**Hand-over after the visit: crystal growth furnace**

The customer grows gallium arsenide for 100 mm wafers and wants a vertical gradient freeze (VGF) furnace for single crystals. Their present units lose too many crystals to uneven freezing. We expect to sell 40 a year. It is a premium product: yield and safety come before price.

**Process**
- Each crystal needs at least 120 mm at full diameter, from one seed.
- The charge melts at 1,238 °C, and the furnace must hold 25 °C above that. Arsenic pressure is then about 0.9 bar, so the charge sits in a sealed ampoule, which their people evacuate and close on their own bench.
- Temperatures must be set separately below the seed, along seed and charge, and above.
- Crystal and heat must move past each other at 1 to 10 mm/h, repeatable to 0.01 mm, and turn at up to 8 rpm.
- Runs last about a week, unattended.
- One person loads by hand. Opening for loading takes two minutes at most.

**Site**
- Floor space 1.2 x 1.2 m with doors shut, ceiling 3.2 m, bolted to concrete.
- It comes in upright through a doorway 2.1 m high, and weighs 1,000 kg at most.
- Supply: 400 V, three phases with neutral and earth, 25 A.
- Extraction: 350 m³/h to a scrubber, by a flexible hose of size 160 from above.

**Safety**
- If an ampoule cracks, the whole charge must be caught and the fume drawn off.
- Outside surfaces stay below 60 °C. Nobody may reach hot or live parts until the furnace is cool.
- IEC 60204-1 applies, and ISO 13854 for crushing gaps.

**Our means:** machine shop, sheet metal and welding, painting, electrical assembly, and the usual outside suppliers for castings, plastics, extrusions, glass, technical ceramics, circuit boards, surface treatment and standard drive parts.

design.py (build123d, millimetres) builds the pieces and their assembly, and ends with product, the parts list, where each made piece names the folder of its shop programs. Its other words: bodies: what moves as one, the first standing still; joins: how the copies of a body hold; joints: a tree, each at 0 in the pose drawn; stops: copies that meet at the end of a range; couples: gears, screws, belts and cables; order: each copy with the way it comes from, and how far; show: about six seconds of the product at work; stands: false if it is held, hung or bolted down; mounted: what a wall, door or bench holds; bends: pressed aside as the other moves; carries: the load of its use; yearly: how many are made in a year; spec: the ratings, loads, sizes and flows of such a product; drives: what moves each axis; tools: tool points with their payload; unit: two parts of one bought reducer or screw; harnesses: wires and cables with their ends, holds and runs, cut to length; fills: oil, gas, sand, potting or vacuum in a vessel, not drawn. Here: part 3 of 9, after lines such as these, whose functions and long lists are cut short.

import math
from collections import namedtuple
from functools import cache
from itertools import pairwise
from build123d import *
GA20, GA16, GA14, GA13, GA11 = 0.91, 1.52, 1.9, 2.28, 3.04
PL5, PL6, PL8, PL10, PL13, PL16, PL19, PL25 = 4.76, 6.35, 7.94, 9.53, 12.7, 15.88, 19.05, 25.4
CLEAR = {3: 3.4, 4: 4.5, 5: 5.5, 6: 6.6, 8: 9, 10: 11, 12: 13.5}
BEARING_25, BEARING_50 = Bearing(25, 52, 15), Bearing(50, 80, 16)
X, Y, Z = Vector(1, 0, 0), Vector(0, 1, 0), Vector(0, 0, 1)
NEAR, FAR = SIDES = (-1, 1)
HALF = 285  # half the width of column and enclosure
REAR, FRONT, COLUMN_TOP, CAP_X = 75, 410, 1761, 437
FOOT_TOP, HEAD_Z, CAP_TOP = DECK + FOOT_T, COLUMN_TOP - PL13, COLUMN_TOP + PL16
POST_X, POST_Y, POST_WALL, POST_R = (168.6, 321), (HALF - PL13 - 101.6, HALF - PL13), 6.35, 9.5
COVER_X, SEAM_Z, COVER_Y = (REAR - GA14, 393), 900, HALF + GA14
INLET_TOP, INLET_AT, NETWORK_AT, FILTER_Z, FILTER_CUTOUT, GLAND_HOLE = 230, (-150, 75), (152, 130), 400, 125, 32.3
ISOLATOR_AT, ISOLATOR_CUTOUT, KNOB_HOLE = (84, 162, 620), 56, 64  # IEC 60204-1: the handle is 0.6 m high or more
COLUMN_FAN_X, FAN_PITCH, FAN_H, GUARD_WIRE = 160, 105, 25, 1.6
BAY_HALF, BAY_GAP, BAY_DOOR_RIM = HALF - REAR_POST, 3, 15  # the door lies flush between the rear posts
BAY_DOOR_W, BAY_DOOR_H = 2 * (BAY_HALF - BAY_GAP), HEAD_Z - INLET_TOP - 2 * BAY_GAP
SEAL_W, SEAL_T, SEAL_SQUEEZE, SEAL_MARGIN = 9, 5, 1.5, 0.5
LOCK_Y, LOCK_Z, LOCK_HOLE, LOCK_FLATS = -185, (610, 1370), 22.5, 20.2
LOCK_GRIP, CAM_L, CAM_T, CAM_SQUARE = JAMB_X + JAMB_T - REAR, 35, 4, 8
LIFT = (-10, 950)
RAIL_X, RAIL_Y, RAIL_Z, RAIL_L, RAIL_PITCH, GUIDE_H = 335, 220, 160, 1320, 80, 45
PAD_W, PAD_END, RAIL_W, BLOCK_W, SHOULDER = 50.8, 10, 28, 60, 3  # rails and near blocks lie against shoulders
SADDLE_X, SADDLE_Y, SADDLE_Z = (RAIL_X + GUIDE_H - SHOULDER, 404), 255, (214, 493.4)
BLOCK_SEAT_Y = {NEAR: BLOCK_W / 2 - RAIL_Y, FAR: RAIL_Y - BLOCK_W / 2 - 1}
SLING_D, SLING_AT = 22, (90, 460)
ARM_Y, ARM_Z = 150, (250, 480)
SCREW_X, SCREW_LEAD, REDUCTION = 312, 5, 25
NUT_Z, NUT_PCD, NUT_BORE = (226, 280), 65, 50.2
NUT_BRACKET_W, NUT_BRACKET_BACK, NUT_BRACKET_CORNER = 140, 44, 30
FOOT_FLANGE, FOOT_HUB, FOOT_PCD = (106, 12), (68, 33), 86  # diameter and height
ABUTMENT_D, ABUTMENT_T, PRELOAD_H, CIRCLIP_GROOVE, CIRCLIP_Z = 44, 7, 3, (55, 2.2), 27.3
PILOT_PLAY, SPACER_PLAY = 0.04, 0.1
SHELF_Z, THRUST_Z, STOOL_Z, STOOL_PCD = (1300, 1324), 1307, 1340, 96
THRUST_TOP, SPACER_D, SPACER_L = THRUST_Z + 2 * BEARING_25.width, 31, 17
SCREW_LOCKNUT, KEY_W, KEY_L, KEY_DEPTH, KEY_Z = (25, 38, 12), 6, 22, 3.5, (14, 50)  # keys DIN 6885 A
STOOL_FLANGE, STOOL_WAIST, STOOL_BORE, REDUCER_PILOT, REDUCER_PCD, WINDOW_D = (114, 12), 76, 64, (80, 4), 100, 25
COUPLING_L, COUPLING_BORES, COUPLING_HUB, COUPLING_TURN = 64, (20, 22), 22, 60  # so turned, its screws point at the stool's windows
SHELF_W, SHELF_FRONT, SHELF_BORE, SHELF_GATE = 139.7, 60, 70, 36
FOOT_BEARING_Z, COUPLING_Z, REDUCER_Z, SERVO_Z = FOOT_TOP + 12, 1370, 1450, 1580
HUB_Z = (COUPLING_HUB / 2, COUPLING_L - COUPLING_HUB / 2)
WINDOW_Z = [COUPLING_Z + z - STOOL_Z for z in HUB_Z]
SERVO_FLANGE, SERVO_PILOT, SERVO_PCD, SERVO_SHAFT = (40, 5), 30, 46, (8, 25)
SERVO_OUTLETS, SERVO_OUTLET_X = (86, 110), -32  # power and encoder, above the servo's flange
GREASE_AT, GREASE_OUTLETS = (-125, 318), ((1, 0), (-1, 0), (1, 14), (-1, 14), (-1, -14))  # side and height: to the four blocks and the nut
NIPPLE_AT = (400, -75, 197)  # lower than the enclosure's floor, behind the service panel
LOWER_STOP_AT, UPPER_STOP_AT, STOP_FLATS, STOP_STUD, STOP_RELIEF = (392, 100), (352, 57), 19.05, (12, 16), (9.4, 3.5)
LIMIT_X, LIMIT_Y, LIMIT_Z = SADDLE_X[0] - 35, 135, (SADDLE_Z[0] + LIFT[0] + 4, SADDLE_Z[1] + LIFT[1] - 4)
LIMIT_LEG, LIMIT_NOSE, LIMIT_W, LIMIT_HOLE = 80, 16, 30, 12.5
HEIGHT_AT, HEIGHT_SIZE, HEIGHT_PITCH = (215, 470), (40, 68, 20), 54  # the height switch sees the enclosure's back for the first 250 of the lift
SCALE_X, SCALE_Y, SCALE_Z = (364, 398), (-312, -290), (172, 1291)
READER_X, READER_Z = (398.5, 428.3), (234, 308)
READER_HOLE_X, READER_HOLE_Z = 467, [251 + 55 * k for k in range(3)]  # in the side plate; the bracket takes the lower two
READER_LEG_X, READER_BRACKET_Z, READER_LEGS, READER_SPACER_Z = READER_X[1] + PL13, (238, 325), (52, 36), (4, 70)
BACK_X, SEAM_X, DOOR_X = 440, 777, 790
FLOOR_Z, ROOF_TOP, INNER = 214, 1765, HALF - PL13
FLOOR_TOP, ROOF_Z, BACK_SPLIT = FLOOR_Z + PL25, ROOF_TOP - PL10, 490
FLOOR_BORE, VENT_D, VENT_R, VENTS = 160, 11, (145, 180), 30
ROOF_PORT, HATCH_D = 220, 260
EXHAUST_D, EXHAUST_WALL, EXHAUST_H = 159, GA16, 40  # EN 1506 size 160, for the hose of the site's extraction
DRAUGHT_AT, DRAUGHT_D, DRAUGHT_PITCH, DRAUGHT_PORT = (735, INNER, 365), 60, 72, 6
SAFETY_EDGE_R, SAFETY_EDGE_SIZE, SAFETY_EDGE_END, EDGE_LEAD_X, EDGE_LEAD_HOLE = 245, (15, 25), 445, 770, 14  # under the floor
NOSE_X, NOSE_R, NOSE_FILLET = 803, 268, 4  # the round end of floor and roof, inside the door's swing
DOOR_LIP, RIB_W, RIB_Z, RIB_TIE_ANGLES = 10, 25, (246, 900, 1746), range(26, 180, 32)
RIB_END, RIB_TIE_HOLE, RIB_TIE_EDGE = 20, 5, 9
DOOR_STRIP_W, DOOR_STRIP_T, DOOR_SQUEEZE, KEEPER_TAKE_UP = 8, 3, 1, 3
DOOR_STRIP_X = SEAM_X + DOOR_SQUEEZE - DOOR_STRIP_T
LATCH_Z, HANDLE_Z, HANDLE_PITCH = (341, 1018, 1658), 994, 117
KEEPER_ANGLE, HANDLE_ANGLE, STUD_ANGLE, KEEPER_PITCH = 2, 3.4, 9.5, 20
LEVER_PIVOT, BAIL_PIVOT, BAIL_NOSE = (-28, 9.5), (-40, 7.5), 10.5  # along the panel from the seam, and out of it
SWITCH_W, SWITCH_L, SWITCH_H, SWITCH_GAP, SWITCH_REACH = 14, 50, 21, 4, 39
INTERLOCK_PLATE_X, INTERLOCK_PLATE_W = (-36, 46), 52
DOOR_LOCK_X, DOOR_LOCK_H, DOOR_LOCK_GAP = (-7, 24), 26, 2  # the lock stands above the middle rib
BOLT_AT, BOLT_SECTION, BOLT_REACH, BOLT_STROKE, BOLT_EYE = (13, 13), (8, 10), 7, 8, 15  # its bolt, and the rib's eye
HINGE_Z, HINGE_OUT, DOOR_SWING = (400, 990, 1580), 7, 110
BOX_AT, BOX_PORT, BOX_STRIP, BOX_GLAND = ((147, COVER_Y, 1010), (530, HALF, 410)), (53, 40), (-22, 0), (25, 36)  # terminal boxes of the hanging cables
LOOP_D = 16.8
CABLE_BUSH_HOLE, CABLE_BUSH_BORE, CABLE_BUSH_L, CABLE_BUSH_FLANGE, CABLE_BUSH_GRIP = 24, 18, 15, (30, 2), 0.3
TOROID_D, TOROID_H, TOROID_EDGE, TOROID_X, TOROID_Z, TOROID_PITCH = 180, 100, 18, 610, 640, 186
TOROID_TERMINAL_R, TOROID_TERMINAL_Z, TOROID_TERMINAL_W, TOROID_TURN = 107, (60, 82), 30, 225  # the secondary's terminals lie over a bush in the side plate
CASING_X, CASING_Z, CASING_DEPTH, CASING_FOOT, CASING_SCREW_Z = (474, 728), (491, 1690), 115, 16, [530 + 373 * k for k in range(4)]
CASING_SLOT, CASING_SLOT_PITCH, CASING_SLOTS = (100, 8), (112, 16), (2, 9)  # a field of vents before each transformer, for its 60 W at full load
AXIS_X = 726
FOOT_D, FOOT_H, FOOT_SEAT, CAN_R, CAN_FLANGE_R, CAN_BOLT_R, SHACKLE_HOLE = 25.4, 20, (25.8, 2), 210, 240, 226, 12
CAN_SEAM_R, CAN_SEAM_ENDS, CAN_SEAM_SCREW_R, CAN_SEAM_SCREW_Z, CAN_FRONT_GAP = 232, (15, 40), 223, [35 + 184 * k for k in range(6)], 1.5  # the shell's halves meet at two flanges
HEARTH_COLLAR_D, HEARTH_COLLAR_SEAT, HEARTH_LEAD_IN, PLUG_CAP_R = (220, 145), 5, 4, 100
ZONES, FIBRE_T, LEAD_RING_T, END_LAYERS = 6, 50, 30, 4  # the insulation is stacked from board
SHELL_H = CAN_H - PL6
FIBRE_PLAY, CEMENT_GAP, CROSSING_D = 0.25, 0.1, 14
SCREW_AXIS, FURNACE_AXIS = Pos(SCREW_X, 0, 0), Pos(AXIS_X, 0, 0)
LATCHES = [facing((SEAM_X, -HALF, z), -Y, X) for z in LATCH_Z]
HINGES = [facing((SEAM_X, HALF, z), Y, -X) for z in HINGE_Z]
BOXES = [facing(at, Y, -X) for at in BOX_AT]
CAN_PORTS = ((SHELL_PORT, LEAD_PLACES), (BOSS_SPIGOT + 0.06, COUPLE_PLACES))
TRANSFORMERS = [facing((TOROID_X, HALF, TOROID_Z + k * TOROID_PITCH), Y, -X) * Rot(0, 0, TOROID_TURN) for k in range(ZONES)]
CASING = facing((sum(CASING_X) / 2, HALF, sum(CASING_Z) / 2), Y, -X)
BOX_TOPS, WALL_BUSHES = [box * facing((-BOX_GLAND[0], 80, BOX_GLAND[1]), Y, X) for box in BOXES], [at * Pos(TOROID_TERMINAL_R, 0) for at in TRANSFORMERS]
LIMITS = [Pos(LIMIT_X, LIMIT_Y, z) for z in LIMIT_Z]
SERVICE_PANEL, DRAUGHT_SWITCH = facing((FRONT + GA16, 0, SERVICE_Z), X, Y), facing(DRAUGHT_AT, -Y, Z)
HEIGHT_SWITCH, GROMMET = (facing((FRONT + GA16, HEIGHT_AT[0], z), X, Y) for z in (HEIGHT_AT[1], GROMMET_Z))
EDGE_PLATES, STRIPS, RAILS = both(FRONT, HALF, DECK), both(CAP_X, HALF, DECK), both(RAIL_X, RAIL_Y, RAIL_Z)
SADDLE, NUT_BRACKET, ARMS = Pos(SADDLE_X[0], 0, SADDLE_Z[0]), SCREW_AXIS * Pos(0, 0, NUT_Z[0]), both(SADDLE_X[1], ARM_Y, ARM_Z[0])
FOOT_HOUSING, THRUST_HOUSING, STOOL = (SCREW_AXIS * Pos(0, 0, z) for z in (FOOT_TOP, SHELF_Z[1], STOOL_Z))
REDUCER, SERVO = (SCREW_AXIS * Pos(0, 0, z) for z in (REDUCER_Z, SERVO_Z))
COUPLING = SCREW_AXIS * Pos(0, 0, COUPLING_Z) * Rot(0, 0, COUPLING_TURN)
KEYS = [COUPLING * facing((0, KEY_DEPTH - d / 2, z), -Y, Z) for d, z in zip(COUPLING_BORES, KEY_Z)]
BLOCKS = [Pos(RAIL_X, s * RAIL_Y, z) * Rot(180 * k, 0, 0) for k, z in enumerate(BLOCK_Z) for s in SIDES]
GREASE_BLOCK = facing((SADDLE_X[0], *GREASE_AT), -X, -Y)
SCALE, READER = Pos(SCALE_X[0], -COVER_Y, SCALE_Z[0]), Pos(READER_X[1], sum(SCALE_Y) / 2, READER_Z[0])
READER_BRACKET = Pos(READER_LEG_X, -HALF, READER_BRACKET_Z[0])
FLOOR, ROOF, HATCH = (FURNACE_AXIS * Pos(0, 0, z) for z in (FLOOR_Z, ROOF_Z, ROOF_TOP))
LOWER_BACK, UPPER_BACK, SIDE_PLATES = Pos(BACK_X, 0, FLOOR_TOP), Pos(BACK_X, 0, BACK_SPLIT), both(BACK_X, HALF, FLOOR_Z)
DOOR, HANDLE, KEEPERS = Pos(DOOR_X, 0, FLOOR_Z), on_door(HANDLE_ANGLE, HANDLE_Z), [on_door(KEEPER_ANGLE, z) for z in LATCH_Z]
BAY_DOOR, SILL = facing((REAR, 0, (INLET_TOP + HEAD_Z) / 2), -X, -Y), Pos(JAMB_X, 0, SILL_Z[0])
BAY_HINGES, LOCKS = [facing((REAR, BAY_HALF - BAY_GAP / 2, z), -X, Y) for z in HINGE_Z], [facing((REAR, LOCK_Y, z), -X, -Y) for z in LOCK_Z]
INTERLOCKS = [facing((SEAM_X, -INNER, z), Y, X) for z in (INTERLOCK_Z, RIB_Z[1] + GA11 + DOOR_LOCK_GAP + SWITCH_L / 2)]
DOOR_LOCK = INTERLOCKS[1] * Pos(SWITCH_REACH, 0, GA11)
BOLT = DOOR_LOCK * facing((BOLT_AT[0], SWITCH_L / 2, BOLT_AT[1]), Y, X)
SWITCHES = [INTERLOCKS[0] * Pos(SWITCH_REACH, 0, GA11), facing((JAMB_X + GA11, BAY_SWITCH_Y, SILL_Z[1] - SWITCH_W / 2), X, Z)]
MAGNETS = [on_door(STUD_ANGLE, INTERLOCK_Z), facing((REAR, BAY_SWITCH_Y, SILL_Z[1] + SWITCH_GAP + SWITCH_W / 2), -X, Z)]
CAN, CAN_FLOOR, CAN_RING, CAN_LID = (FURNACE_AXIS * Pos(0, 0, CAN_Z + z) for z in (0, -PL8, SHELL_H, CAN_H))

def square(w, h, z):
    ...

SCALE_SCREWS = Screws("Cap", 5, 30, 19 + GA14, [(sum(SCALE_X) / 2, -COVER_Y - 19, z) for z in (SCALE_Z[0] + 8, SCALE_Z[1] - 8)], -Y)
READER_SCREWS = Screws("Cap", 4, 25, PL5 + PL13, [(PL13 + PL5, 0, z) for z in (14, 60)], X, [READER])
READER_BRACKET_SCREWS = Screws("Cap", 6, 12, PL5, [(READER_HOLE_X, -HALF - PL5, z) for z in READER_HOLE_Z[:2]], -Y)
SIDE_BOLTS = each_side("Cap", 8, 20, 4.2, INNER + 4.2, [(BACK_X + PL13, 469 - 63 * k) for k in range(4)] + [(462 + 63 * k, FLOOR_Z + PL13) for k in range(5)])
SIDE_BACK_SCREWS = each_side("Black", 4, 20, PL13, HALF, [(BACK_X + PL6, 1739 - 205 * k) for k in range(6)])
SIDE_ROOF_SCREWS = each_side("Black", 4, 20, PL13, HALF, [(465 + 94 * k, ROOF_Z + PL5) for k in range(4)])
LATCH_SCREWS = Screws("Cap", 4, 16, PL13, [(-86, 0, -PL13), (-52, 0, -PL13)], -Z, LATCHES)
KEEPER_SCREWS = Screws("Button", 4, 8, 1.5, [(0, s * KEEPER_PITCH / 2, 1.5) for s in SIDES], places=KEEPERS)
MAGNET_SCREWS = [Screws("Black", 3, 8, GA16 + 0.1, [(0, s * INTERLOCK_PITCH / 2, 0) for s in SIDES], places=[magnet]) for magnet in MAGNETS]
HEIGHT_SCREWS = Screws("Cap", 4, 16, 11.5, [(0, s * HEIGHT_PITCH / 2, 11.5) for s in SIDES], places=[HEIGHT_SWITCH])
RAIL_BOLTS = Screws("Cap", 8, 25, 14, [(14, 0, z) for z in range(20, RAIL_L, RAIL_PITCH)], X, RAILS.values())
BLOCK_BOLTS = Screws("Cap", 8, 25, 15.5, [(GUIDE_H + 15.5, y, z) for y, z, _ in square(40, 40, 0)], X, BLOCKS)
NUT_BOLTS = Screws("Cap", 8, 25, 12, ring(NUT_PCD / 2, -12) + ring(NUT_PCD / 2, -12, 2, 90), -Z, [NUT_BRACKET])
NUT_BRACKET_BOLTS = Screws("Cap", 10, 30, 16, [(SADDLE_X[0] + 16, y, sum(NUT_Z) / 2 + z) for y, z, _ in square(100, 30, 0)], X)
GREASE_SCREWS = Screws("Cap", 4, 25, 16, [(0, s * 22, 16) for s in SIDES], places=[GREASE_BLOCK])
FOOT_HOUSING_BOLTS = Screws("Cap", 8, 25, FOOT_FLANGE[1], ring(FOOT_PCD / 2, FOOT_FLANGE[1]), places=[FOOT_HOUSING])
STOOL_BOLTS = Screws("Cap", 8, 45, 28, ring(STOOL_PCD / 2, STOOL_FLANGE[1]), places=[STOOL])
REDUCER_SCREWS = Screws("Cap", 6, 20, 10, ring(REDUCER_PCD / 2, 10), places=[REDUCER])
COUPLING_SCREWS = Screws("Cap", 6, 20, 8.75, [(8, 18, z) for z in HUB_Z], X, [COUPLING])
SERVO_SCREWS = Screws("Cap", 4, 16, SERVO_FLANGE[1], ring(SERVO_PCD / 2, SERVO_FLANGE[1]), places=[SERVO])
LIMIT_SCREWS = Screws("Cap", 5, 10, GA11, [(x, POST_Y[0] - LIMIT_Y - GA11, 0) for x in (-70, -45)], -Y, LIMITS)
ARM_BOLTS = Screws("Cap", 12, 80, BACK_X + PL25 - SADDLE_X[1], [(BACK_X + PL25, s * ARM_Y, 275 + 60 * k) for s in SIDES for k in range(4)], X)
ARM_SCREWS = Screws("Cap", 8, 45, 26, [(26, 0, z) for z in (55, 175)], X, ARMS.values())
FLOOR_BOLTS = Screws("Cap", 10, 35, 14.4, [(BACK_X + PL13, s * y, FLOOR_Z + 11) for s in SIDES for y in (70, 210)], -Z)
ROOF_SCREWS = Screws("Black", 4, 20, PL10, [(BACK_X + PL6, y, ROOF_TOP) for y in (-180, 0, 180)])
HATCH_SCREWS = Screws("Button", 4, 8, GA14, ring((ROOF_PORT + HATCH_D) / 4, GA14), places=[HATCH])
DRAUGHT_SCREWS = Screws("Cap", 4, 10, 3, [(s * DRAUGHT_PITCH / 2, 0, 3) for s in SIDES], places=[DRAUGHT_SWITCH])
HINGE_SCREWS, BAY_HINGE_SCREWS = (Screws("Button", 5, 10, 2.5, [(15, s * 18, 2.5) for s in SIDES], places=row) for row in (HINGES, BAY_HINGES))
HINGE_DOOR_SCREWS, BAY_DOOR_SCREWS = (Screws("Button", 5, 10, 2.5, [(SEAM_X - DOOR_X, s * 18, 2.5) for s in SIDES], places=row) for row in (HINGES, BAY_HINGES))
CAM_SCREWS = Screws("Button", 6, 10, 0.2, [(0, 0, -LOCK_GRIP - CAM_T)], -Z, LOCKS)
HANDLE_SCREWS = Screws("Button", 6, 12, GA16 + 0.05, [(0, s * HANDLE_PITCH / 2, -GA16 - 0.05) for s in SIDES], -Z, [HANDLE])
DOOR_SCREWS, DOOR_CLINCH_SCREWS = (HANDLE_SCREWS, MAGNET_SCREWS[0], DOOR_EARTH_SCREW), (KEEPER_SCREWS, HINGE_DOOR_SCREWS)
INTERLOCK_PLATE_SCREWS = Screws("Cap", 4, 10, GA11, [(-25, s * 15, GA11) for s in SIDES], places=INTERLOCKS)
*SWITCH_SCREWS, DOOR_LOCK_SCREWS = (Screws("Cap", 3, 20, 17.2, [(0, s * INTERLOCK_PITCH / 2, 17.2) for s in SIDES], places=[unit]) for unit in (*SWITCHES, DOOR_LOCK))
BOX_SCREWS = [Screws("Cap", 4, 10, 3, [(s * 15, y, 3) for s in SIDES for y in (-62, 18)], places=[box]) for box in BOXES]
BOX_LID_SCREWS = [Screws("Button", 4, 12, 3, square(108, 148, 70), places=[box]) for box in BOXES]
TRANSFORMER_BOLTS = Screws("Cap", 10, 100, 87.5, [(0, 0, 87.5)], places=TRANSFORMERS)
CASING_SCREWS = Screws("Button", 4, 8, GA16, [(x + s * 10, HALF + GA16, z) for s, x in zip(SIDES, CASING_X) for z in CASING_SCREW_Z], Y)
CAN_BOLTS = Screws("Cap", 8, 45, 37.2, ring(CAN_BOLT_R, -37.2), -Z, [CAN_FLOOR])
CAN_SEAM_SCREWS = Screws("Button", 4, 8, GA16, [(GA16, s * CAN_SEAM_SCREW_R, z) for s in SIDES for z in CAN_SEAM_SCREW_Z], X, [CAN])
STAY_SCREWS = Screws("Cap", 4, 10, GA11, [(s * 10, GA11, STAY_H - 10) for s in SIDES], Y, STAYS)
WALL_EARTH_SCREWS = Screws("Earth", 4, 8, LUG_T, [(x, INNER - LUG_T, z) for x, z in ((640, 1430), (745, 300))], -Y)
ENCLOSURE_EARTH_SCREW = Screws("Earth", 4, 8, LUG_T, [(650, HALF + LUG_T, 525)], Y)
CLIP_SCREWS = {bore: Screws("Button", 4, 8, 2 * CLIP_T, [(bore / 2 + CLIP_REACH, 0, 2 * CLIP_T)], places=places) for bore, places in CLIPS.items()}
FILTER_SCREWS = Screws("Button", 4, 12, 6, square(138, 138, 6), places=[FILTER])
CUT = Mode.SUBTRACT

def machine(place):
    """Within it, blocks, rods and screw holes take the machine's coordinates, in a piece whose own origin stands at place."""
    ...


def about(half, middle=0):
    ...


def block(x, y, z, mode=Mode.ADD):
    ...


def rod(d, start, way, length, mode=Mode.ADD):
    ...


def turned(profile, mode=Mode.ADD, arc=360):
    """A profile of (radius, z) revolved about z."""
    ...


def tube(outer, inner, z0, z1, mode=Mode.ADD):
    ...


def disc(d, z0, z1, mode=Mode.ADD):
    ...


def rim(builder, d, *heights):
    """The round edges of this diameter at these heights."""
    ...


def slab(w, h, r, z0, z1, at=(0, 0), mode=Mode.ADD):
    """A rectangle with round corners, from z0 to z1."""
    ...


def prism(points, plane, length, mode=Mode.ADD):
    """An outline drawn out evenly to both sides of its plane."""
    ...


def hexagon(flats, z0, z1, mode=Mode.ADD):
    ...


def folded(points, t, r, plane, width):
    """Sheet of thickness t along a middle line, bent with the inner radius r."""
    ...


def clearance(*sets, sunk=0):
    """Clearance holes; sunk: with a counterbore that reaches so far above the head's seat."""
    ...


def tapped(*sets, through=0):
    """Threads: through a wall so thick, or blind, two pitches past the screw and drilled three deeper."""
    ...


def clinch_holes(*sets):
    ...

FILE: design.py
def make_bay_door():
    """A tray, whose rim presses into the seal."""
    t, bend = GA16 / 2, 2 * GA16
    w, h, lock_hole = BAY_DOOR_W / 2, BAY_DOOR_H / 2, lock_barrel(LOCK_HOLE, LOCK_FLATS)
    with BuildPart() as door:
        for plane, across, half in ((Plane.XZ, w - t, h - bend), (Plane.YZ, h - t, w - bend)):
            folded([(-across, -BAY_DOOR_RIM), (-across, -t), (across, -t), (across, -BAY_DOOR_RIM)], GA16, GA16, plane.offset(-half), 2 * half)
        for s in SIDES:  # the rims run on into the corners, behind a relief
            block((s * w, s * (w - GA16)), about(h - GA16 - 0.3), (-BAY_DOOR_RIM, -bend - GA16))
            block(about(w - GA16 - 0.3), (s * h, s * (h - GA16)), (-BAY_DOOR_RIM, -bend - GA16))
        slab(FILTER_CUTOUT, FILTER_CUTOUT, 3, -GA16, 0, (0, FILTER_Z - BAY_DOOR.position.Z), CUT)
        with machine(BAY_DOOR):
            with Locations(*LOCKS):
                add(lock_hole, mode=CUT)
            rod(KNOB_HOLE, (REAR, *ISOLATOR_AT[1:]), X, GA16, CUT)
            clinch_holes(BAY_DOOR_SCREWS, FILTER_SCREWS)
            clearance(MAGNET_SCREWS[1])
    return door.part


def make_bay_seal():
    with BuildPart() as seal:
        with BuildSketch():
            Rectangle(*(size + 2 * (BAY_GAP - SEAL_MARGIN) for size in (BAY_DOOR_W, BAY_DOOR_H)))
            offset(amount=-SEAL_W, mode=CUT)
        extrude(amount=SEAL_T)
    return seal.part


def lock_barrel(d, flats):
    """The usual cut-out of a quarter-turn lock: a round with two flats."""
    with BuildPart() as barrel:
        with BuildSketch():
            Circle(d / 2)
            Rectangle(flats, d, mode=Mode.INTERSECT)
        extrude(amount=-18)
    return barrel.part


def make_lock_housing():
    with BuildPart() as housing:
        add(lock_barrel(22, 20))
        turned([(0, 0), (14, 0), (14, 2.5), (12, 4), (0, 4)])
        turned([(0, -18), (7.05, -18), (7.05, -9), (8.5, -9), (8.5, 4), (0, 4)], CUT)
    return housing.part


def make_lock_spindle():
    with BuildPart() as spindle:
        turned([(0, -LOCK_GRIP), (7, -LOCK_GRIP), (7, -9), (8.4, -9), (8.4, -6), (2.5, -6), (2.5, 3), (0, 3)])
        block(about(1), about(6.5), (-6, 1))  # for a double-bit key
        block(about(CAM_SQUARE / 2), about(CAM_SQUARE / 2), (CAM_SCREWS.grip - LOCK_GRIP - CAM_T, -LOCK_GRIP))
        with machine(LOCKS[0]):
            tapped(CAM_SCREWS, through=11.5)
    return spindle.part


def make_lock_cam():
    with BuildPart() as cam:
        slab(CAM_L + 10, 19, 5, -CAM_T, 0, (CAM_L / 2 - 5, 0))
        for s in SIDES:  # ramps that draw the door in
            prism([(s * 3, 0), (s * 9.5, 0), (s * 9.5, -2)], Plane.YZ.offset(CAM_L), CAM_L, CUT)
        Box(CAM_SQUARE + 0.05, CAM_SQUARE + 0.05, 2 * CAM_T, mode=CUT)
    return cam.part


# ---------------------------------------------------------------- lift
def rail_section(play):
    """A size 30 profile rail, 28 wide and 26 high, with a race groove in each flank."""
    half = [(0, 14 + play), (9 + play, 14 + play), (12 + play, 11 + play), (16 - play, 11 + play), (19 - play, 14 + play), (24 + play, 14 + play), (26 + play, 12 + play)]
    return half + [(x, -y) for x, y in reversed(half)]


def make_guide_rail():
    with BuildPart() as rail:
        prism(rail_section(0), Plane.XY.offset(RAIL_L / 2), RAIL_L)
        with machine(RAILS[NEAR]):
            clearance(RAIL_BOLTS, sunk=12)
    return rail.part


def make_guide_block():
    with BuildPart() as runner:
        block((6, GUIDE_H), about(BLOCK_W / 2), about(35))
        block((6.5, GUIDE_H - 2), about(29), about(48.7))  # end caps with wipers
        rod(9, (34, 0, 48.7), Z, 12)  # swivel fitting of the grease line
        prism(rail_section(0.04), Plane.XY, 100, CUT)
        with machine(BLOCKS[0]):
            tapped(BLOCK_BOLTS, through=11.5)
    return runner.part


def make_saddle():
    with BuildPart() as saddle, machine(SADDLE):
        block(SADDLE_X, about(SADDLE_Y), SADDLE_Z)
        for s in SIDES:
            block((SADDLE_X[0], SADDLE_X[0] + SHOULDER), (BLOCK_SEAT_Y[s], s * SADDLE_Y), SADDLE_Z, CUT)
            rod(SLING_D, (SADDLE_X[0], s * SLING_AT[0], SLING_AT[1]), X, SADDLE_X[1] - SADDLE_X[0], CUT)
        clearance(BLOCK_BOLTS, NUT_BRACKET_BOLTS, sunk=12)
        tapped(GREASE_SCREWS, CLIP_SCREWS[4])
        tapped(ARM_BOLTS, ARM_SCREWS, through=SADDLE_X[1] - SADDLE_X[0])
    return saddle.part


def make_saddle_arm():
    with BuildPart() as arm:
        block((0, BACK_X - SADDLE_X[1]), about(PL13), (0, ARM_Z[1] - ARM_Z[0]))
        with machine(ARMS[NEAR]):
            clearance(ARM_BOLTS)
            clearance(ARM_SCREWS, sunk=12)
    return arm.part


def make_nut_bracket():
    h = NUT_Z[1] - NUT_Z[0]
    with BuildPart() as bracket:
        block((-NUT_BRACKET_BACK, SADDLE_X[0] - SCREW_X), about(NUT_BRACKET_W / 2), (0, h))
        chamfer(bracket.edges().filter_by(Axis.Z).group_by(Axis.X)[0], NUT_BRACKET_CORNER)
        disc(NUT_BORE, 0, h, CUT)  # DIN 69051 nut, body 50
        chamfer(rim(bracket, NUT_BORE, 0), 1)
        with machine(NUT_BRACKET):
            tapped(NUT_BOLTS, NUT_BRACKET_BOLTS)
    return bracket.part


def keyway(own, key):
    """The seat of a key, in a shaft whose origin stands at own."""
    seat = make_parallel_key()
    with machine(own), Locations(key):
        add(seat, mode=CUT)


def make_ball_screw():
    low, top = FOOT_BEARING_Z - 3, COUPLING_Z + 28
    with BuildPart() as screw:
        turned([(0, low), (11.5, low), (12.505, low + 2), (12.505, FOOT_BEARING_Z + 15), (16, FOOT_BEARING_Z + 15), (16, THRUST_Z), (12.505, THRUST_Z),
                (12.505, THRUST_TOP), (12.5, THRUST_TOP), (12.5, COUPLING_Z - 4), (10, COUPLING_Z - 4), (10, top - 1), (9, top), (0, top)])
        keyway(SCREW_AXIS, KEYS[0])
    return screw.part


def make_ball_nut():
    with BuildPart() as nut:
        turned([(16.04, -12), (40, -12), (40, 0), (25, 0), (25, 40), (16.04, 40)])
        for s in SIDES:
            block((s * 31, s * 41), about(40), (-12, 0), CUT)
        rod(9, (31, 0, -6), X, 16)  # swivel fitting of the grease line
        with machine(NUT_BRACKET):
            clearance(NUT_BOLTS)
    return nut.part


def make_grease_distributor():
    """Shares out what is pumped into its nipple, which a pipe brings round under the saddle."""
    x, y, tip = (GREASE_BLOCK.inverse() * Pos(NIPPLE_AT)).position
    with BuildPart() as distributor:
        slab(22, 54, 2, 0, 16)
        for s, height in GREASE_OUTLETS:
            rod(9, (s * 11, height, 8), s * X, 9)
        rod(8, (0, 0, 8), -Y, -y)
        rod(8, (0, y, 8), -X, -x)
        with Locations((0, y, 8), (x, y, 8)):  # elbows
            Box(11, 11, 11)
        rod(6.5, (x, y, 8), -Z, 8 - tip)  # nipple DIN 71412
        with machine(GREASE_BLOCK):
            clearance(GREASE_SCREWS)
    return distributor.part


def make_foot_housing():
    (flange_d, flange_t), (hub_d, top), (groove_d, groove_w) = FOOT_FLANGE, FOOT_HUB, CIRCLIP_GROOVE
    with BuildPart() as housing:
        disc(flange_d, 0, flange_t)
        disc(hub_d, 0, top)
        disc(ABUTMENT_D, 0, top, CUT)
        disc(BEARING_25.outside, FOOT_BEARING_Z - PRELOAD_H - FOOT_TOP, top, CUT)  # 6205, free to float
        disc(groove_d, CIRCLIP_Z, CIRCLIP_Z + groove_w, CUT)  # DIN 472
        chamfer(rim(housing, BEARING_25.outside, top), 1)
        with machine(FOOT_HOUSING):
            clearance(FOOT_HOUSING_BOLTS)
    return housing.part


def make_thrust_housing():
    top, seat, pilot = STOOL_Z - SHELF_Z[1], THRUST_Z - SHELF_Z[1], SHELF_BORE - PILOT_PLAY
    with BuildPart() as housing:
        disc(STOOL_FLANGE[0], 0, top)
        disc(pilot, seat - ABUTMENT_T, 0)
        disc(ABUTMENT_D, seat - ABUTMENT_T, top, CUT)
        disc(BEARING_25.outside, seat, top, CUT)  # two 7205
        chamfer(rim(housing, pilot, seat - ABUTMENT_T), 1)
        chamfer(rim(housing, BEARING_25.outside, top), 0.5)
        with machine(THRUST_HOUSING):
            clearance(STOOL_BOLTS)
    return housing.part


def bearing_spacer(bearing, d, length):
    with BuildPart() as spacer:
        tube(d / 2, (bearing.bore + SPACER_PLAY) / 2, 0, length)
    return spacer.part


def make_thrust_spacer():
    return bearing_spacer(BEARING_25, SPACER_D, SPACER_L)


def make_motor_stool():
    """Clamps the thrust bearings, and carries the reducer on its pilot."""
    top, nose, spigot = REDUCER_Z - STOOL_Z, THRUST_TOP - STOOL_Z, BEARING_25.outside - PILOT_PLAY
    (flange_d, flange_t), (pilot_d, pilot_h) = STOOL_FLANGE, REDUCER_PILOT
    with BuildPart() as stool:
        disc(STOOL_WAIST, 0, top)
        for z in (0, top - flange_t):
            disc(flange_d, z, z + flange_t)
        disc(spigot, nose, 0)
        chamfer(rim(stool, spigot, nose), 0.5)
        for d, z in ((ABUTMENT_D, nose), (STOOL_BORE, flange_t), (pilot_d + PILOT_PLAY, top - pilot_h)):
            disc(d, z, top, CUT)
        for z in WINDOW_Z:  # to the coupling's screws
            rod(WINDOW_D, (0, 0, z), Y, STOOL_WAIST, CUT)
        with machine(STOOL):
            clearance(STOOL_BOLTS)
            tapped(REDUCER_SCREWS, through=flange_t)
    return stool.part

def make_coupling():
    with BuildPart() as coupling:
        disc(48, 0, COUPLING_L)
        disc(56, *about(5, COUPLING_L / 2))
        for bore, z, half in zip(COUPLING_BORES, HUB_Z, pairwise((0, COUPLING_L / 2, COUPLING_L))):
            disc(56, *about(COUPLING_HUB / 2, z))
            disc(bore, *half, CUT)
            block(about(KEY_W / 2), (0, KEY_DEPTH - KEY_W - 0.3 - bore / 2), half, CUT)
            block(about(0.75), (0, 28), about(COUPLING_HUB / 2, z), CUT)
        with machine(COUPLING):
            clearance(COUPLING_SCREWS, sunk=20)
            tapped(COUPLING_SCREWS, through=13.5)
    return coupling.part


def make_reducer_case():
    h = SERVO_Z - REDUCER_Z
    with BuildPart() as case:
        slab(90, 90, 8, 0, 10)
        rod(80, (0, 0, -3), Z, 3)
        rod(86, (0, 0, 10), Z, 85)
        slab(64, 64, 6, 95, h)
        disc(25.1, -3, h, CUT)
        disc(SERVO_PILOT + PILOT_PLAY, h - 4, h, CUT)
        with machine(REDUCER):
            clearance(REDUCER_SCREWS)
            tapped(SERVO_SCREWS, through=11.5)
    return case.part


def make_reducer_output():
    with BuildPart() as shaft:
        turned([(0, -44), (10, -44), (11, -43), (11, -5), (12.5, -5), (12.5, 90), (5.05, 90), (5.05, 60), (0, 60)])
        keyway(REDUCER, KEYS[1])
    return shaft.part


def make_reducer_input():
    with BuildPart() as hub:
        turned([(0, 60.1), (5, 60.1), (5, 90.1), (12.5, 90.1), (12.5, 124), (0, 124)])
        disc(SERVO_SHAFT[0], 103, 124, CUT)
    return hub.part


def make_servo_case():
    side, flange_t = SERVO_FLANGE
    with BuildPart() as case:
        slab(side, side, 2, 0, flange_t)
        disc(SERVO_PILOT, -2.5, 0)
        with BuildSketch(Plane.XY.offset(flange_t)) as body:
            Rectangle(side, side)
            chamfer(body.vertices(), 13)
        extrude(amount=93)
        disc(37, 98, 122)  # encoder
        for z in SERVO_OUTLETS:
            block((SERVO_OUTLET_X, -14), about(9), about(8, z))
        disc(SERVO_SHAFT[0] + 0.1, -2.5, 81, CUT)
        with machine(SERVO):
            clearance(SERVO_SCREWS)
    return case.part


def make_servo_shaft():
    with BuildPart() as shaft:
        disc(SERVO_SHAFT[0], -SERVO_SHAFT[1], 80)
    return shaft.part


def stop_post(length):
    (stud_d, stud_l), (relief_d, relief_l) = STOP_STUD, STOP_RELIEF
    with BuildPart() as post:
        hexagon(STOP_FLATS, 0, length)
        disc(relief_d, -relief_l, 0)
        disc(stud_d, -stud_l, -relief_l)
        chamfer(rim(post, stud_d, -stud_l), 1)
    return post.part


def make_lower_stop():
    return stop_post(SADDLE_Z[0] + LIFT[0] - FOOT_TOP)


def make_upper_stop():
    return stop_post(SHELF_Z[0] - NUT_Z[1] - LIFT[1])


def make_limit_bracket():
    t = GA11 / 2
    post = POST_Y[0] - LIMIT_Y - t
    with BuildPart() as bracket:
        folded([(-LIMIT_LEG, post), (t, post), (t, -LIMIT_NOSE)], GA11, GA11, Plane.XY.offset(-LIMIT_W / 2), LIMIT_W)
        rod(LIMIT_HOLE, (0, 0, 0), X, GA11, CUT)
        with machine(LIMITS[0]):
            clearance(LIMIT_SCREWS)
    return bracket.part


def make_limit_switch():
    with BuildPart() as switch:
        turned([(0, -22), (4, -22), (4, -17), (6, -17), (6, 33), (0, 33)])
    return switch.part


def make_height_switch():
    """Closed while the furnace is low enough for the jacket to shut its bore."""
    width, length, depth = HEIGHT_SIZE
    with BuildPart() as switch:
        slab(width, length, 3, 0, depth)
        with machine(HEIGHT_SWITCH):
            clearance(HEIGHT_SCREWS, sunk=depth)
    return switch.part


def make_scale_body():
    with BuildPart() as scale, machine(SCALE):
        block(SCALE_X, SCALE_Y, SCALE_Z)
        chamfer(scale.edges().filter_by(Axis.Z).group_by(Axis.Y)[0], 2)
        for z in ((SCALE_Z[0], SCALE_Z[0] + 16), (SCALE_Z[1] - 16, SCALE_Z[1])):  # end caps
            block((SCALE_X[0] - 0.5, SCALE_X[1]), (SCALE_Y[0] - 0.5, -COVER_Y), z)
        run = (SCALE_Z[0] + 16, SCALE_Z[1] - 16)
        block((SCALE_X[1] - 16, SCALE_X[1]), about(2, sum(SCALE_Y) / 2), run, CUT)  # between the sealing lips
        block((SCALE_X[0] + 8, SCALE_X[1] - 10), (SCALE_Y[0], SCALE_Y[0] + 0.6), run, CUT)
        clearance(SCALE_SCREWS, sunk=8)
    return scale.part


def make_scale_reader():
    w, h = READER_X[1] - READER_X[0], READER_Z[1] - READER_Z[0]
    with BuildPart() as reader:
        slab(w, 20, 2, 0, h, (-w / 2, 0))
        block((-w - 12, -w), about(1.5), (15, h - 15))
        rod(9, (-11, -5, 0), -Z, 8)  # cable outlet
        with machine(READER):
            tapped(READER_SCREWS, through=9.5)
    return reader.part


def make_reader_spacer():
    with BuildPart() as spacer:
        block((0, PL13), about(PL19 / 2), READER_SPACER_Z)
        with machine(READER):
            clearance(READER_SCREWS)
    return spacer.part


def make_reader_bracket():
    t = PL5 / 2
    with BuildPart() as bracket:
        folded([(READER_LEGS[0], -t), (t, -t), (t, -READER_LEGS[1])], PL5, 6, Plane.XY, READER_BRACKET_Z[1] - READER_BRACKET_Z[0])
        with machine(READER_BRACKET):
            clearance(READER_SCREWS, READER_BRACKET_SCREWS)
    return bracket.part


# ---------------------------------------------------------------- enclosure and door
def deck_outline():
    with BuildSketch() as outline:
        with Locations((BACK_X - AXIS_X, 0)):
            Rectangle(SEAM_X - BACK_X - 1, 2 * INNER, align=(Align.MIN, Align.CENTER))
            Rectangle(NOSE_X - BACK_X, 2 * NOSE_R, align=(Align.MIN, Align.CENTER))
        with Locations((NOSE_X - AXIS_X, 0)):
            Circle(NOSE_R)
        fillet([corner for corner in outline.vertices() if corner.X < NOSE_X - AXIS_X - 1 and abs(corner.Y) < INNER - 1], NOSE_FILLET)
    return outline.sketch


def make_enclosure_floor():
    with BuildPart() as floor:
        extrude(deck_outline(), PL25)
        disc(FLOOR_BORE, 0, PL25, CUT)
        disc(HEARTH_COLLAR_D[0] + 2 * FIBRE_PLAY, PL25 - HEARTH_COLLAR_SEAT, PL25, CUT)
        for r in VENT_R:  # cooling air comes in under the canister
            with PolarLocations(r, VENTS):
                Hole(VENT_D / 2)
        with PolarLocations(CAN_BOLT_R, 4, 45):
            disc(FOOT_SEAT[0], PL25 - FOOT_SEAT[1], PL25, CUT)
        with machine(FLOOR):
            rod(EDGE_LEAD_HOLE, (EDGE_LEAD_X, SAFETY_EDGE_R, FLOOR_Z), Z, PL25, CUT)
            clearance(FLOOR_BOLTS, CAN_BOLTS, sunk=12)
            tapped(*SIDE_BOLTS.values())
    return floor.part


def make_safety_edge():
    """Runs round the three open sides of the gap; an arm that it meets stops the lowering."""
    (width, height), r, end = SAFETY_EDGE_SIZE, SAFETY_EDGE_R, SAFETY_EDGE_END - DOOR_X
    with BuildPart() as edge:
        with BuildLine() as path:
            Line((end, -r), (0, -r))
            ThreePointArc((0, -r), (r, 0), (0, r))
            Line((0, r), (end, r))
        with BuildSketch(Plane.YZ.offset(end)) as section, Locations((-r, 0)):
            Rectangle(width, height, align=(Align.CENTER, Align.MAX))
            fillet(section.vertices().group_by(Axis.Y)[0], 6)
        sweep(path=path.wire())
    return edge.part


def make_enclosure_roof():
    with BuildPart() as roof:
        extrude(deck_outline(), PL10)
        disc(ROOF_PORT, 0, PL10, CUT)  # for the exhaust, and to the bore plug
        with machine(ROOF):
            clearance(ROOF_SCREWS)
            tapped(*SIDE_ROOF_SCREWS.values())
            tapped(HATCH_SCREWS, through=PL10)
    return roof.part


def make_roof_hatch():
    with BuildPart() as hatch:
        tube(HATCH_D / 2, EXHAUST_D / 2 - EXHAUST_WALL, 0, GA14)
        with machine(HATCH):
            clearance(HATCH_SCREWS)
    return hatch.part


def make_exhaust_spigot():
    """350 m3/h are drawn off here: they cool the canister, and take the fume of a cracked ampoule to the scrubber."""
    with BuildPart() as spigot:
        tube(EXHAUST_D / 2, EXHAUST_D / 2 - EXHAUST_WALL, 0, EXHAUST_H)
    return spigot.part


def make_draught_switch():
    """Closes while the enclosure is 20 Pa or more below the room, which it feels through the side plate."""
    with BuildPart() as switch:
        disc(DRAUGHT_D, 0, 35)
        fillet(rim(switch, DRAUGHT_D, 35), 4)
        slab(DRAUGHT_PITCH + 12, 14, 4, 0, DRAUGHT_SCREWS.grip)
        tube(DRAUGHT_PORT / 2 - 0.05, 1.5, -12, 0)
        with machine(DRAUGHT_SWITCH):
            clearance(DRAUGHT_SCREWS)
    return switch.part


def make_lower_back_plate():
    with BuildPart() as plate, machine(LOWER_BACK):
        block((BACK_X, BACK_X + PL25), about(INNER), (FLOOR_TOP, BACK_SPLIT))
        clearance(ARM_BOLTS)
        tapped(FLOOR_BOLTS, *SIDE_BOLTS.values(), CLIP_SCREWS[14])
    return plate.part


def make_upper_back_plate():
    with BuildPart() as plate, machine(UPPER_BACK):
        block((BACK_X, BACK_X + PL13), about(INNER), (BACK_SPLIT, ROOF_Z))
        tapped(ROOF_SCREWS, *SIDE_BACK_SCREWS.values())
    return plate.part


def side_plate(side):
    with BuildPart() as plate, machine(SIDE_PLATES[side]):
        block((BACK_X, DOOR_STRIP_X if side == NEAR else SEAM_X), (side * INNER, side * HALF), (FLOOR_Z, ROOF_TOP))
        clearance(SIDE_BOLTS[side], sunk=9)
        clearance(SIDE_BACK_SCREWS[side], SIDE_ROOF_SCREWS[side])
        tapped(STAY_SCREWS, CLIP_SCREWS[8])
        if side == NEAR:
            clearance(LATCH_SCREWS)
            for z in READER_HOLE_Z:
                rod(READER_BRACKET_SCREWS.d, (READER_HOLE_X, -HALF, z), Y, PL13, CUT)
            tapped(INTERLOCK_PLATE_SCREWS, CLIP_SCREWS[5], CLIP_SCREWS[14])
        else:
            tapped(HINGE_SCREWS, BOX_SCREWS[1], TRANSFORMER_BOLTS, CASING_SCREWS, ENCLOSURE_EARTH_SCREW, through=PL13)
            tapped(WALL_EARTH_SCREWS, DRAUGHT_SCREWS, CLIP_SCREWS[12])
            rod(BOX_PORT[1], Z * BOX_PORT[0] + BOX_AT[1], -Y, PL13, CUT)
            rod(DRAUGHT_PORT, DRAUGHT_AT, Y, PL13, CUT)
            for bush in WALL_BUSHES:
                rod(CABLE_BUSH_HOLE, bush.position, -Y, PL13, CUT)
    return plate.part


def make_near_side_plate():
    return side_plate(NEAR)


def make_far_side_plate():
    return side_plate(FAR)


def make_door():
    edge = SEAM_X - DOOR_X
    with BuildPart() as door:
        with BuildSketch() as section:
            with BuildLine():
                ThreePointArc((0, -HALF), (HALF, 0), (0, HALF))
                Polyline((0, HALF), (edge, HALF), (edge, -HALF), (0, -HALF))
            make_face()
            fillet(section.vertices().group_by(Axis.X)[0], 2 * GA16)
            offset(amount=-GA16, mode=CUT)
            with Locations((edge, 0)):
                Rectangle(4 * GA16, 2 * (HALF - DOOR_LIP), mode=CUT)
        extrude(amount=ROOF_TOP - FLOOR_Z, dir=Z)
        with machine(DOOR):
            clearance(*DOOR_SCREWS)
            clinch_holes(*DOOR_CLINCH_SCREWS)
    return door.part


def make_door_strip():
    """The latches draw the door's lip into it, and it keeps them past centre."""
    with BuildPart() as strip:
        block((0, DOOR_STRIP_T), about(DOOR_STRIP_W / 2), (0, ROOF_TOP - FLOOR_Z))
    return strip.part


def make_door_rib():
    outer, eye = HALF - GA16, Vector(BOLT.position.X - DOOR_X, BOLT.position.Y)
    with BuildPart() as rib:
        with BuildSketch() as outline:
            Circle(outer)
            Circle(outer - RIB_W, mode=CUT)
            split(bisect_by=Plane.YZ.offset(RIB_END))
            with Locations(eye):  # the lock's bolt drops into the middle rib's eye
                RectangleRounded(2 * (eye.X - RIB_END), 2 * BOLT_EYE, 5)
                fillet(outline.vertices().sort_by_distance(eye + X * (eye.X - RIB_END))[0], 3)
                Circle(BOLT_EYE / 2, mode=CUT)
            fillet([corner for corner in outline.vertices().group_by(Axis.X)[0] if abs(corner.Y) > -eye.Y], 2)
            with Locations(*[-Y.rotate(Axis.Z, angle) * (outer - RIB_W + RIB_TIE_EDGE) for angle in RIB_TIE_ANGLES]):  # for the earth wire's ties
                Circle(RIB_TIE_HOLE / 2, mode=CUT)
        extrude(amount=GA11, dir=Z)
    return rib.part


def make_door_handle():
    with BuildPart() as handle:
        with BuildSketch(Plane.YZ) as side:
            Rectangle(HANDLE_PITCH + 21, 40, align=(Align.CENTER, Align.MIN))
            fillet(side.vertices().group_by(Axis.Y)[-1], 16)
            RectangleRounded(HANDLE_PITCH - 21, 56, 9, mode=CUT)
        extrude(amount=13, both=True)
        fillet([e for e in handle.edges() if abs(e.center().X) > 12.9 and e.center().Z > 0.1], 3)
        with machine(HANDLE):
            tapped(HANDLE_SCREWS, through=12.5)
    return handle.part


def make_latch_base():
    x, z = LEVER_PIVOT
    with BuildPart() as base:
        block((-92, x + 4.5), about(10.3), (0, 1.5))
        for s in SIDES:
            block(about(4.5, x), (s * 8.8, s * 10.3), (0, z))
            rod(9, (x, s * 8.8, z), s * Y, 1.5)
        rod(4, (x, -12.5, z), Y, 25)
        block((-79, -63), about(0.75), (0, 16))  # padlock staple
        rod(5, (-71, -1, 10), Y, 2, CUT)
        with machine(LATCHES[0]):
            for seat in LATCH_SCREWS.seats[:2]:  # tapped collars: it is screwed on from behind
                rod(7, seat.position - Y * PL13, -Y, 4)
            tapped(LATCH_SCREWS, through=4)
    return base.part


def make_latch_lever():
    x, z = LEVER_PIVOT
    with BuildPart() as lever:
        prism([(x, 4), (x, 15), (-90, 15), (-101, 10), (-101, 8.4), (-80, 4)], Plane.XZ, 24)
        rod(11, (x, -12, z), Y, 24)
        prism([(x + 6, 3), (x + 6, 16), (x - 6, 16), (x - 6, 13.5), (-89.7, 13.5), (-102, 8), (-102, 3)], Plane.XZ, 21, CUT)
        slab(21, 3.5, 1.5, 13, 16, (-71, 0), CUT)
        for at in (LEVER_PIVOT, BAIL_PIVOT):
            rod(4.1, (at[0], -12, at[1]), Y, 24, CUT)
    return lever.part


def make_latch_bail():
    x, z = BAIL_PIVOT
    with BuildPart() as bail:
        with BuildLine() as wire:
            FilletPolyline((x, -9, z), (x, -18.5, z), (BAIL_NOSE, -17, z), (BAIL_NOSE, 17, z), (x, 18.5, z), (x, 9, z), radius=4.5)
        with BuildSketch(Plane((x, -9, z), z_dir=-Y)):
            Circle(2)
        sweep(path=wire.wire())
    return bail.part


def make_latch_keeper():
    nose = (KEEPERS[0].inverse() * LATCHES[0] * Pos(BAIL_NOSE, 0, BAIL_PIVOT[1])).position
    with BuildPart() as keeper:
        rod(7.1, (nose.X, -10, nose.Z), Y, 20)
        block((nose.X - 3.55, nose.X), about(10), (0, nose.Z))
        rod(4.06, (nose.X, -10, nose.Z), Y, 20, CUT)
        block((nose.X - 2.03, 0), about(10), (0, nose.Z), CUT)
        block((nose.X, 0), about(10), (0, 15), CUT)
        slab(11.55 - nose.X, 32, 3, 0, 1.5, ((nose.X + 4.45) / 2, 0))
        with BuildSketch(), GridLocations(1, KEEPER_PITCH, 1, 2):  # to set the latch's pull
            SlotCenterToCenter(KEEPER_TAKE_UP, CLEAR[KEEPER_SCREWS.d])
        extrude(amount=1.5, mode=CUT)
    return keeper.part


def make_hinge_fixed_leaf():
    with BuildPart() as leaf:
        block((5.5, 25), about(30), (0, 2.5))
        for s in SIDES:
            block((0, 6), (s * 15.1, s * 30), (0, 4))
            rod(10, (0, s * 15.1, HINGE_OUT), s * Y, 14.9)
        rod(6, (0, -30, HINGE_OUT), Y, 60)
        block((5.5, 17), about(12), (0, 2.5), CUT)  # the other leaf's heel comes down here
        with machine(HINGES[0]):
            clearance(HINGE_SCREWS)
    return leaf.part


def make_hinge_door_leaf():
    with BuildPart() as leaf:
        block((-21, -5.5), about(30), (0, 2.5))
        block((-6, 0), about(15), (0, 4))
        rod(10, (0, -15, HINGE_OUT), Y, 30)
        shut = Plane((0, 0, HINGE_OUT), x_dir=X.rotate(Axis.Y, -DOOR_SWING), z_dir=-Y)
        prism([(3, 3), (16, -3), (16, -HINGE_OUT), (9, -HINGE_OUT), (3, -2)], shut, 23)  # the heel that stops the door
        rod(6.1, (0, -15, HINGE_OUT), Y, 30, CUT)
        with machine(HINGES[0]):
            clearance(HINGE_DOOR_SCREWS)
    return leaf.part


def make_interlock_plate():
    back, front = INTERLOCK_PLATE_X
    with BuildPart() as plate:
        slab(front - back, INTERLOCK_PLATE_W, 3, 0, GA11, ((back + front) / 2, 0))
        with machine(INTERLOCKS[0]):
            clearance(INTERLOCK_PLATE_SCREWS)
            tapped(SWITCH_SCREWS[0], through=GA11)
    return plate.part


def make_door_switch():
    with BuildPart() as switch:
        slab(SWITCH_W, SWITCH_L, 2, 0, SWITCH_H)
        with machine(SWITCHES[0]):
            clearance(SWITCH_SCREWS[0], sunk=5)
    return switch.part


def make_door_magnet():
    with BuildPart() as magnet:
        slab(SWITCH_W, SWITCH_L, 2, -36, -MAGNET_SCREWS[0].grip + 0.02)
        with machine(MAGNETS[0]):
            tapped(MAGNET_SCREWS[0], through=8.5)
    return magnet.part


def make_door_lock_case():
    (back, front), (thick, wide) = DOOR_LOCK_X, BOLT_SECTION
    with BuildPart() as case:
        slab(front - back, SWITCH_L, 2, 0, DOOR_LOCK_H, ((back + front) / 2, 0))
        with machine(DOOR_LOCK):
            clearance(DOOR_LOCK_SCREWS, sunk=DOOR_LOCK_H)
            with Locations(BOLT):
                block(about(thick / 2 + 0.05), about(wide / 2 + 0.05), (-SWITCH_L / 2 - BOLT_STROKE, 0), CUT)
    return case.part


def make_door_lock_bolt():
    """Its spring shoots it, the solenoid draws it back; the closing door lifts it by its bevel."""
    (thick, wide), tail = BOLT_SECTION, -SWITCH_L / 2
    with BuildPart() as bolt:
        prism([(-thick / 2, tail), (thick / 2, tail), (thick / 2, 0), (1 - thick / 2, BOLT_REACH), (-thick / 2, BOLT_REACH)], Plane.XZ, wide)
    return bolt.part


def make_fan():
    with BuildPart() as fan:
        slab(120, 120, 6, -FAN_H, 0)
        tube(57, 21, -FAN_H, 0, CUT)
        with PolarLocations(39, 4, 45), Locations((0, 0, -1.5)):
            Box(40, 5, 3)
        with PolarLocations(37, 7), Locations((0, 0, -12)):
            Box(34, 24, 1.5, rotation=(35, 0, 0))
        with GridLocations(FAN_PITCH, FAN_PITCH, 2, 2):
            Hole(CLEAR[4] / 2)
    return fan.part


def make_finger_guard():
    with BuildPart() as guard:
        with BuildSketch():
            for r in range(57, 8, -8):
                Circle(r + GUARD_WIRE / 2)
                Circle(r - GUARD_WIRE / 2, mode=CUT)
            with PolarLocations(40, 4, 45):
                Rectangle(63, 2 * GUARD_WIRE)
            with GridLocations(FAN_PITCH, FAN_PITCH, 2, 2):
                Circle(CLEAR[4] / 2 + GUARD_WIRE)
                Circle(CLEAR[4] / 2, mode=CUT)
        extrude(amount=GUARD_WIRE)
    return guard.part


def make_terminal_box():
    with BuildPart() as box:
        slab(120, 160, 6, 0, 67)
        slab(114, 154, 3, 3, 67, mode=CUT)
        for at in square(108, 148, 3):
            rod(10, at, Z, 64)
        block(about(50), BOX_STRIP, (3, 57))  # tiered terminal strip, with a bar for the screens
        rod(BOX_PORT[1] - 0.4, (0, BOX_PORT[0], 0), -Z, PL13 + 1)  # bush
        rod(BOX_PORT[1] - 3, (0, BOX_PORT[0], 3), -Z, PL13 + 4, CUT)
        for x in about(BOX_GLAND[0]):  # glands M25
            rod(33, (x, -80, BOX_GLAND[1]), -Y, 6)
            rod(29, (x, -86, BOX_GLAND[1]), -Y, 19)
            rod(LOOP_D + 0.2, (x, -76, BOX_GLAND[1]), -Y, 30, CUT)
        with machine(BOXES[0]):
            rod(CABLE_BUSH_HOLE, BOX_TOPS[0].position, -Z, 4, CUT)
            clearance(BOX_SCREWS[0])
            tapped(BOX_LID_SCREWS[0], through=11.5)
    return box.part


def make_terminal_box_lid():
    with BuildPart() as lid:
        slab(120, 160, 6, 67, 70)
        with machine(BOXES[0]):
            clearance(BOX_LID_SCREWS[0])
    return lid.part


def make_heater_transformer():
    """A toroid with a potted centre; the primary's terminals are at -x, the secondary's at +x."""
    with BuildPart() as toroid:
        disc(TOROID_D, 0, TOROID_H)
        fillet(rim(toroid, TOROID_D, 0, TOROID_H), TOROID_EDGE)
        slab(2 * TOROID_TERMINAL_R + 20, TOROID_TERMINAL_W, 3, *TOROID_TERMINAL_Z)
        with machine(TRANSFORMERS[0]):
            clearance(TRANSFORMER_BOLTS, sunk=TOROID_EDGE)
    return toroid.part


def make_transformer_cover():
    t, half, length = GA16 / 2, (CASING_X[1] - CASING_X[0]) / 2, CASING_Z[1] - CASING_Z[0]
    with BuildPart() as cover:
        folded(top_hat(half - t, half + CASING_FOOT, t, CASING_DEPTH - t), GA16, GA16, Plane.XZ.offset(-length / 2), length)
        with BuildSketch(Plane.XY.offset(CASING_DEPTH)), GridLocations(1, TOROID_PITCH, 1, ZONES), GridLocations(*CASING_SLOT_PITCH, *CASING_SLOTS):
            SlotOverall(*CASING_SLOT)
        extrude(amount=-GA16, mode=CUT)
        with machine(CASING):
            clearance(CASING_SCREWS)
    return cover.part


def cover_end(gate):
    with BuildPart() as end:
        with BuildSketch() as outline, Locations((0, 1)):
            Rectangle(CASING_X[1] - CASING_X[0] - 2 * GA16, CASING_DEPTH - GA16 - 1, align=(Align.CENTER, Align.MIN))
            fillet(outline.vertices().group_by(Axis.Y)[-1], GA16)
        extrude(amount=GA16)
        if gate:  # for the bush in the top of the terminal box
            across = CABLE_BUSH_FLANGE[0] + 2
            with BuildSketch(), Locations((BOX_TOPS[1].position.X - CASING.position.X, 0)):
                SlotCenterToCenter(2 * BOX_GLAND[1], across, rotation=90)
            extrude(amount=GA16, mode=CUT)
    return end.part


def make_cover_top():
    return cover_end(False)


def make_cover_bottom():
    return cover_end(True)


# ---------------------------------------------------------------- hot zone
def half_shell(side, height):
    """The half toward x of this sign, with a flange bent out along each edge."""
    low, high = CAN_SEAM_ENDS[0], SHELL_H - CAN_SEAM_ENDS[1]
    with BuildSketch() as section:
        Circle(CAN_R)
        Rectangle(2 * GA16, 2 * CAN_SEAM_R)
        Circle(CAN_R - GA16, mode=CUT)
        split(bisect_by=Plane.YZ, keep=Keep.TOP if side > 0 else Keep.BOTTOM)
        for r, bend in ((CAN_R, GA16), (CAN_R - GA16, 2 * GA16)):
            fillet([corner for corner in section.vertices() if abs(Vector(corner).length - r) < 1e-3 and abs(corner.X) < 1.5 * GA16], bend)
    extrude(section.sketch, height, dir=Z)
    for z in ((0, low), (high, height)):  # the flanges stop short of the floor's weld and of the shackles
        block(about(2 * GA16), about(CAN_SEAM_R), z, CUT)


def make_canister():
    """The rear half of the shell, welded to floor and ring."""
    with BuildPart() as can:
        half_shell(-1, SHELL_H)
        with machine(CAN):
            clinch_holes(CAN_SEAM_SCREWS)
    return can.part


def make_canister_front():
    """Comes off toward the door; each zone then slides out as a finished module."""
    with BuildPart() as can:
        half_shell(1, SHELL_H - CAN_FRONT_GAP)
        with machine(CAN):
            clearance(CAN_SEAM_SCREWS)
            for d, places in CAN_PORTS:
                with Locations(*places):
                    Cylinder(d / 2, 8, mode=CUT)
    return can.part
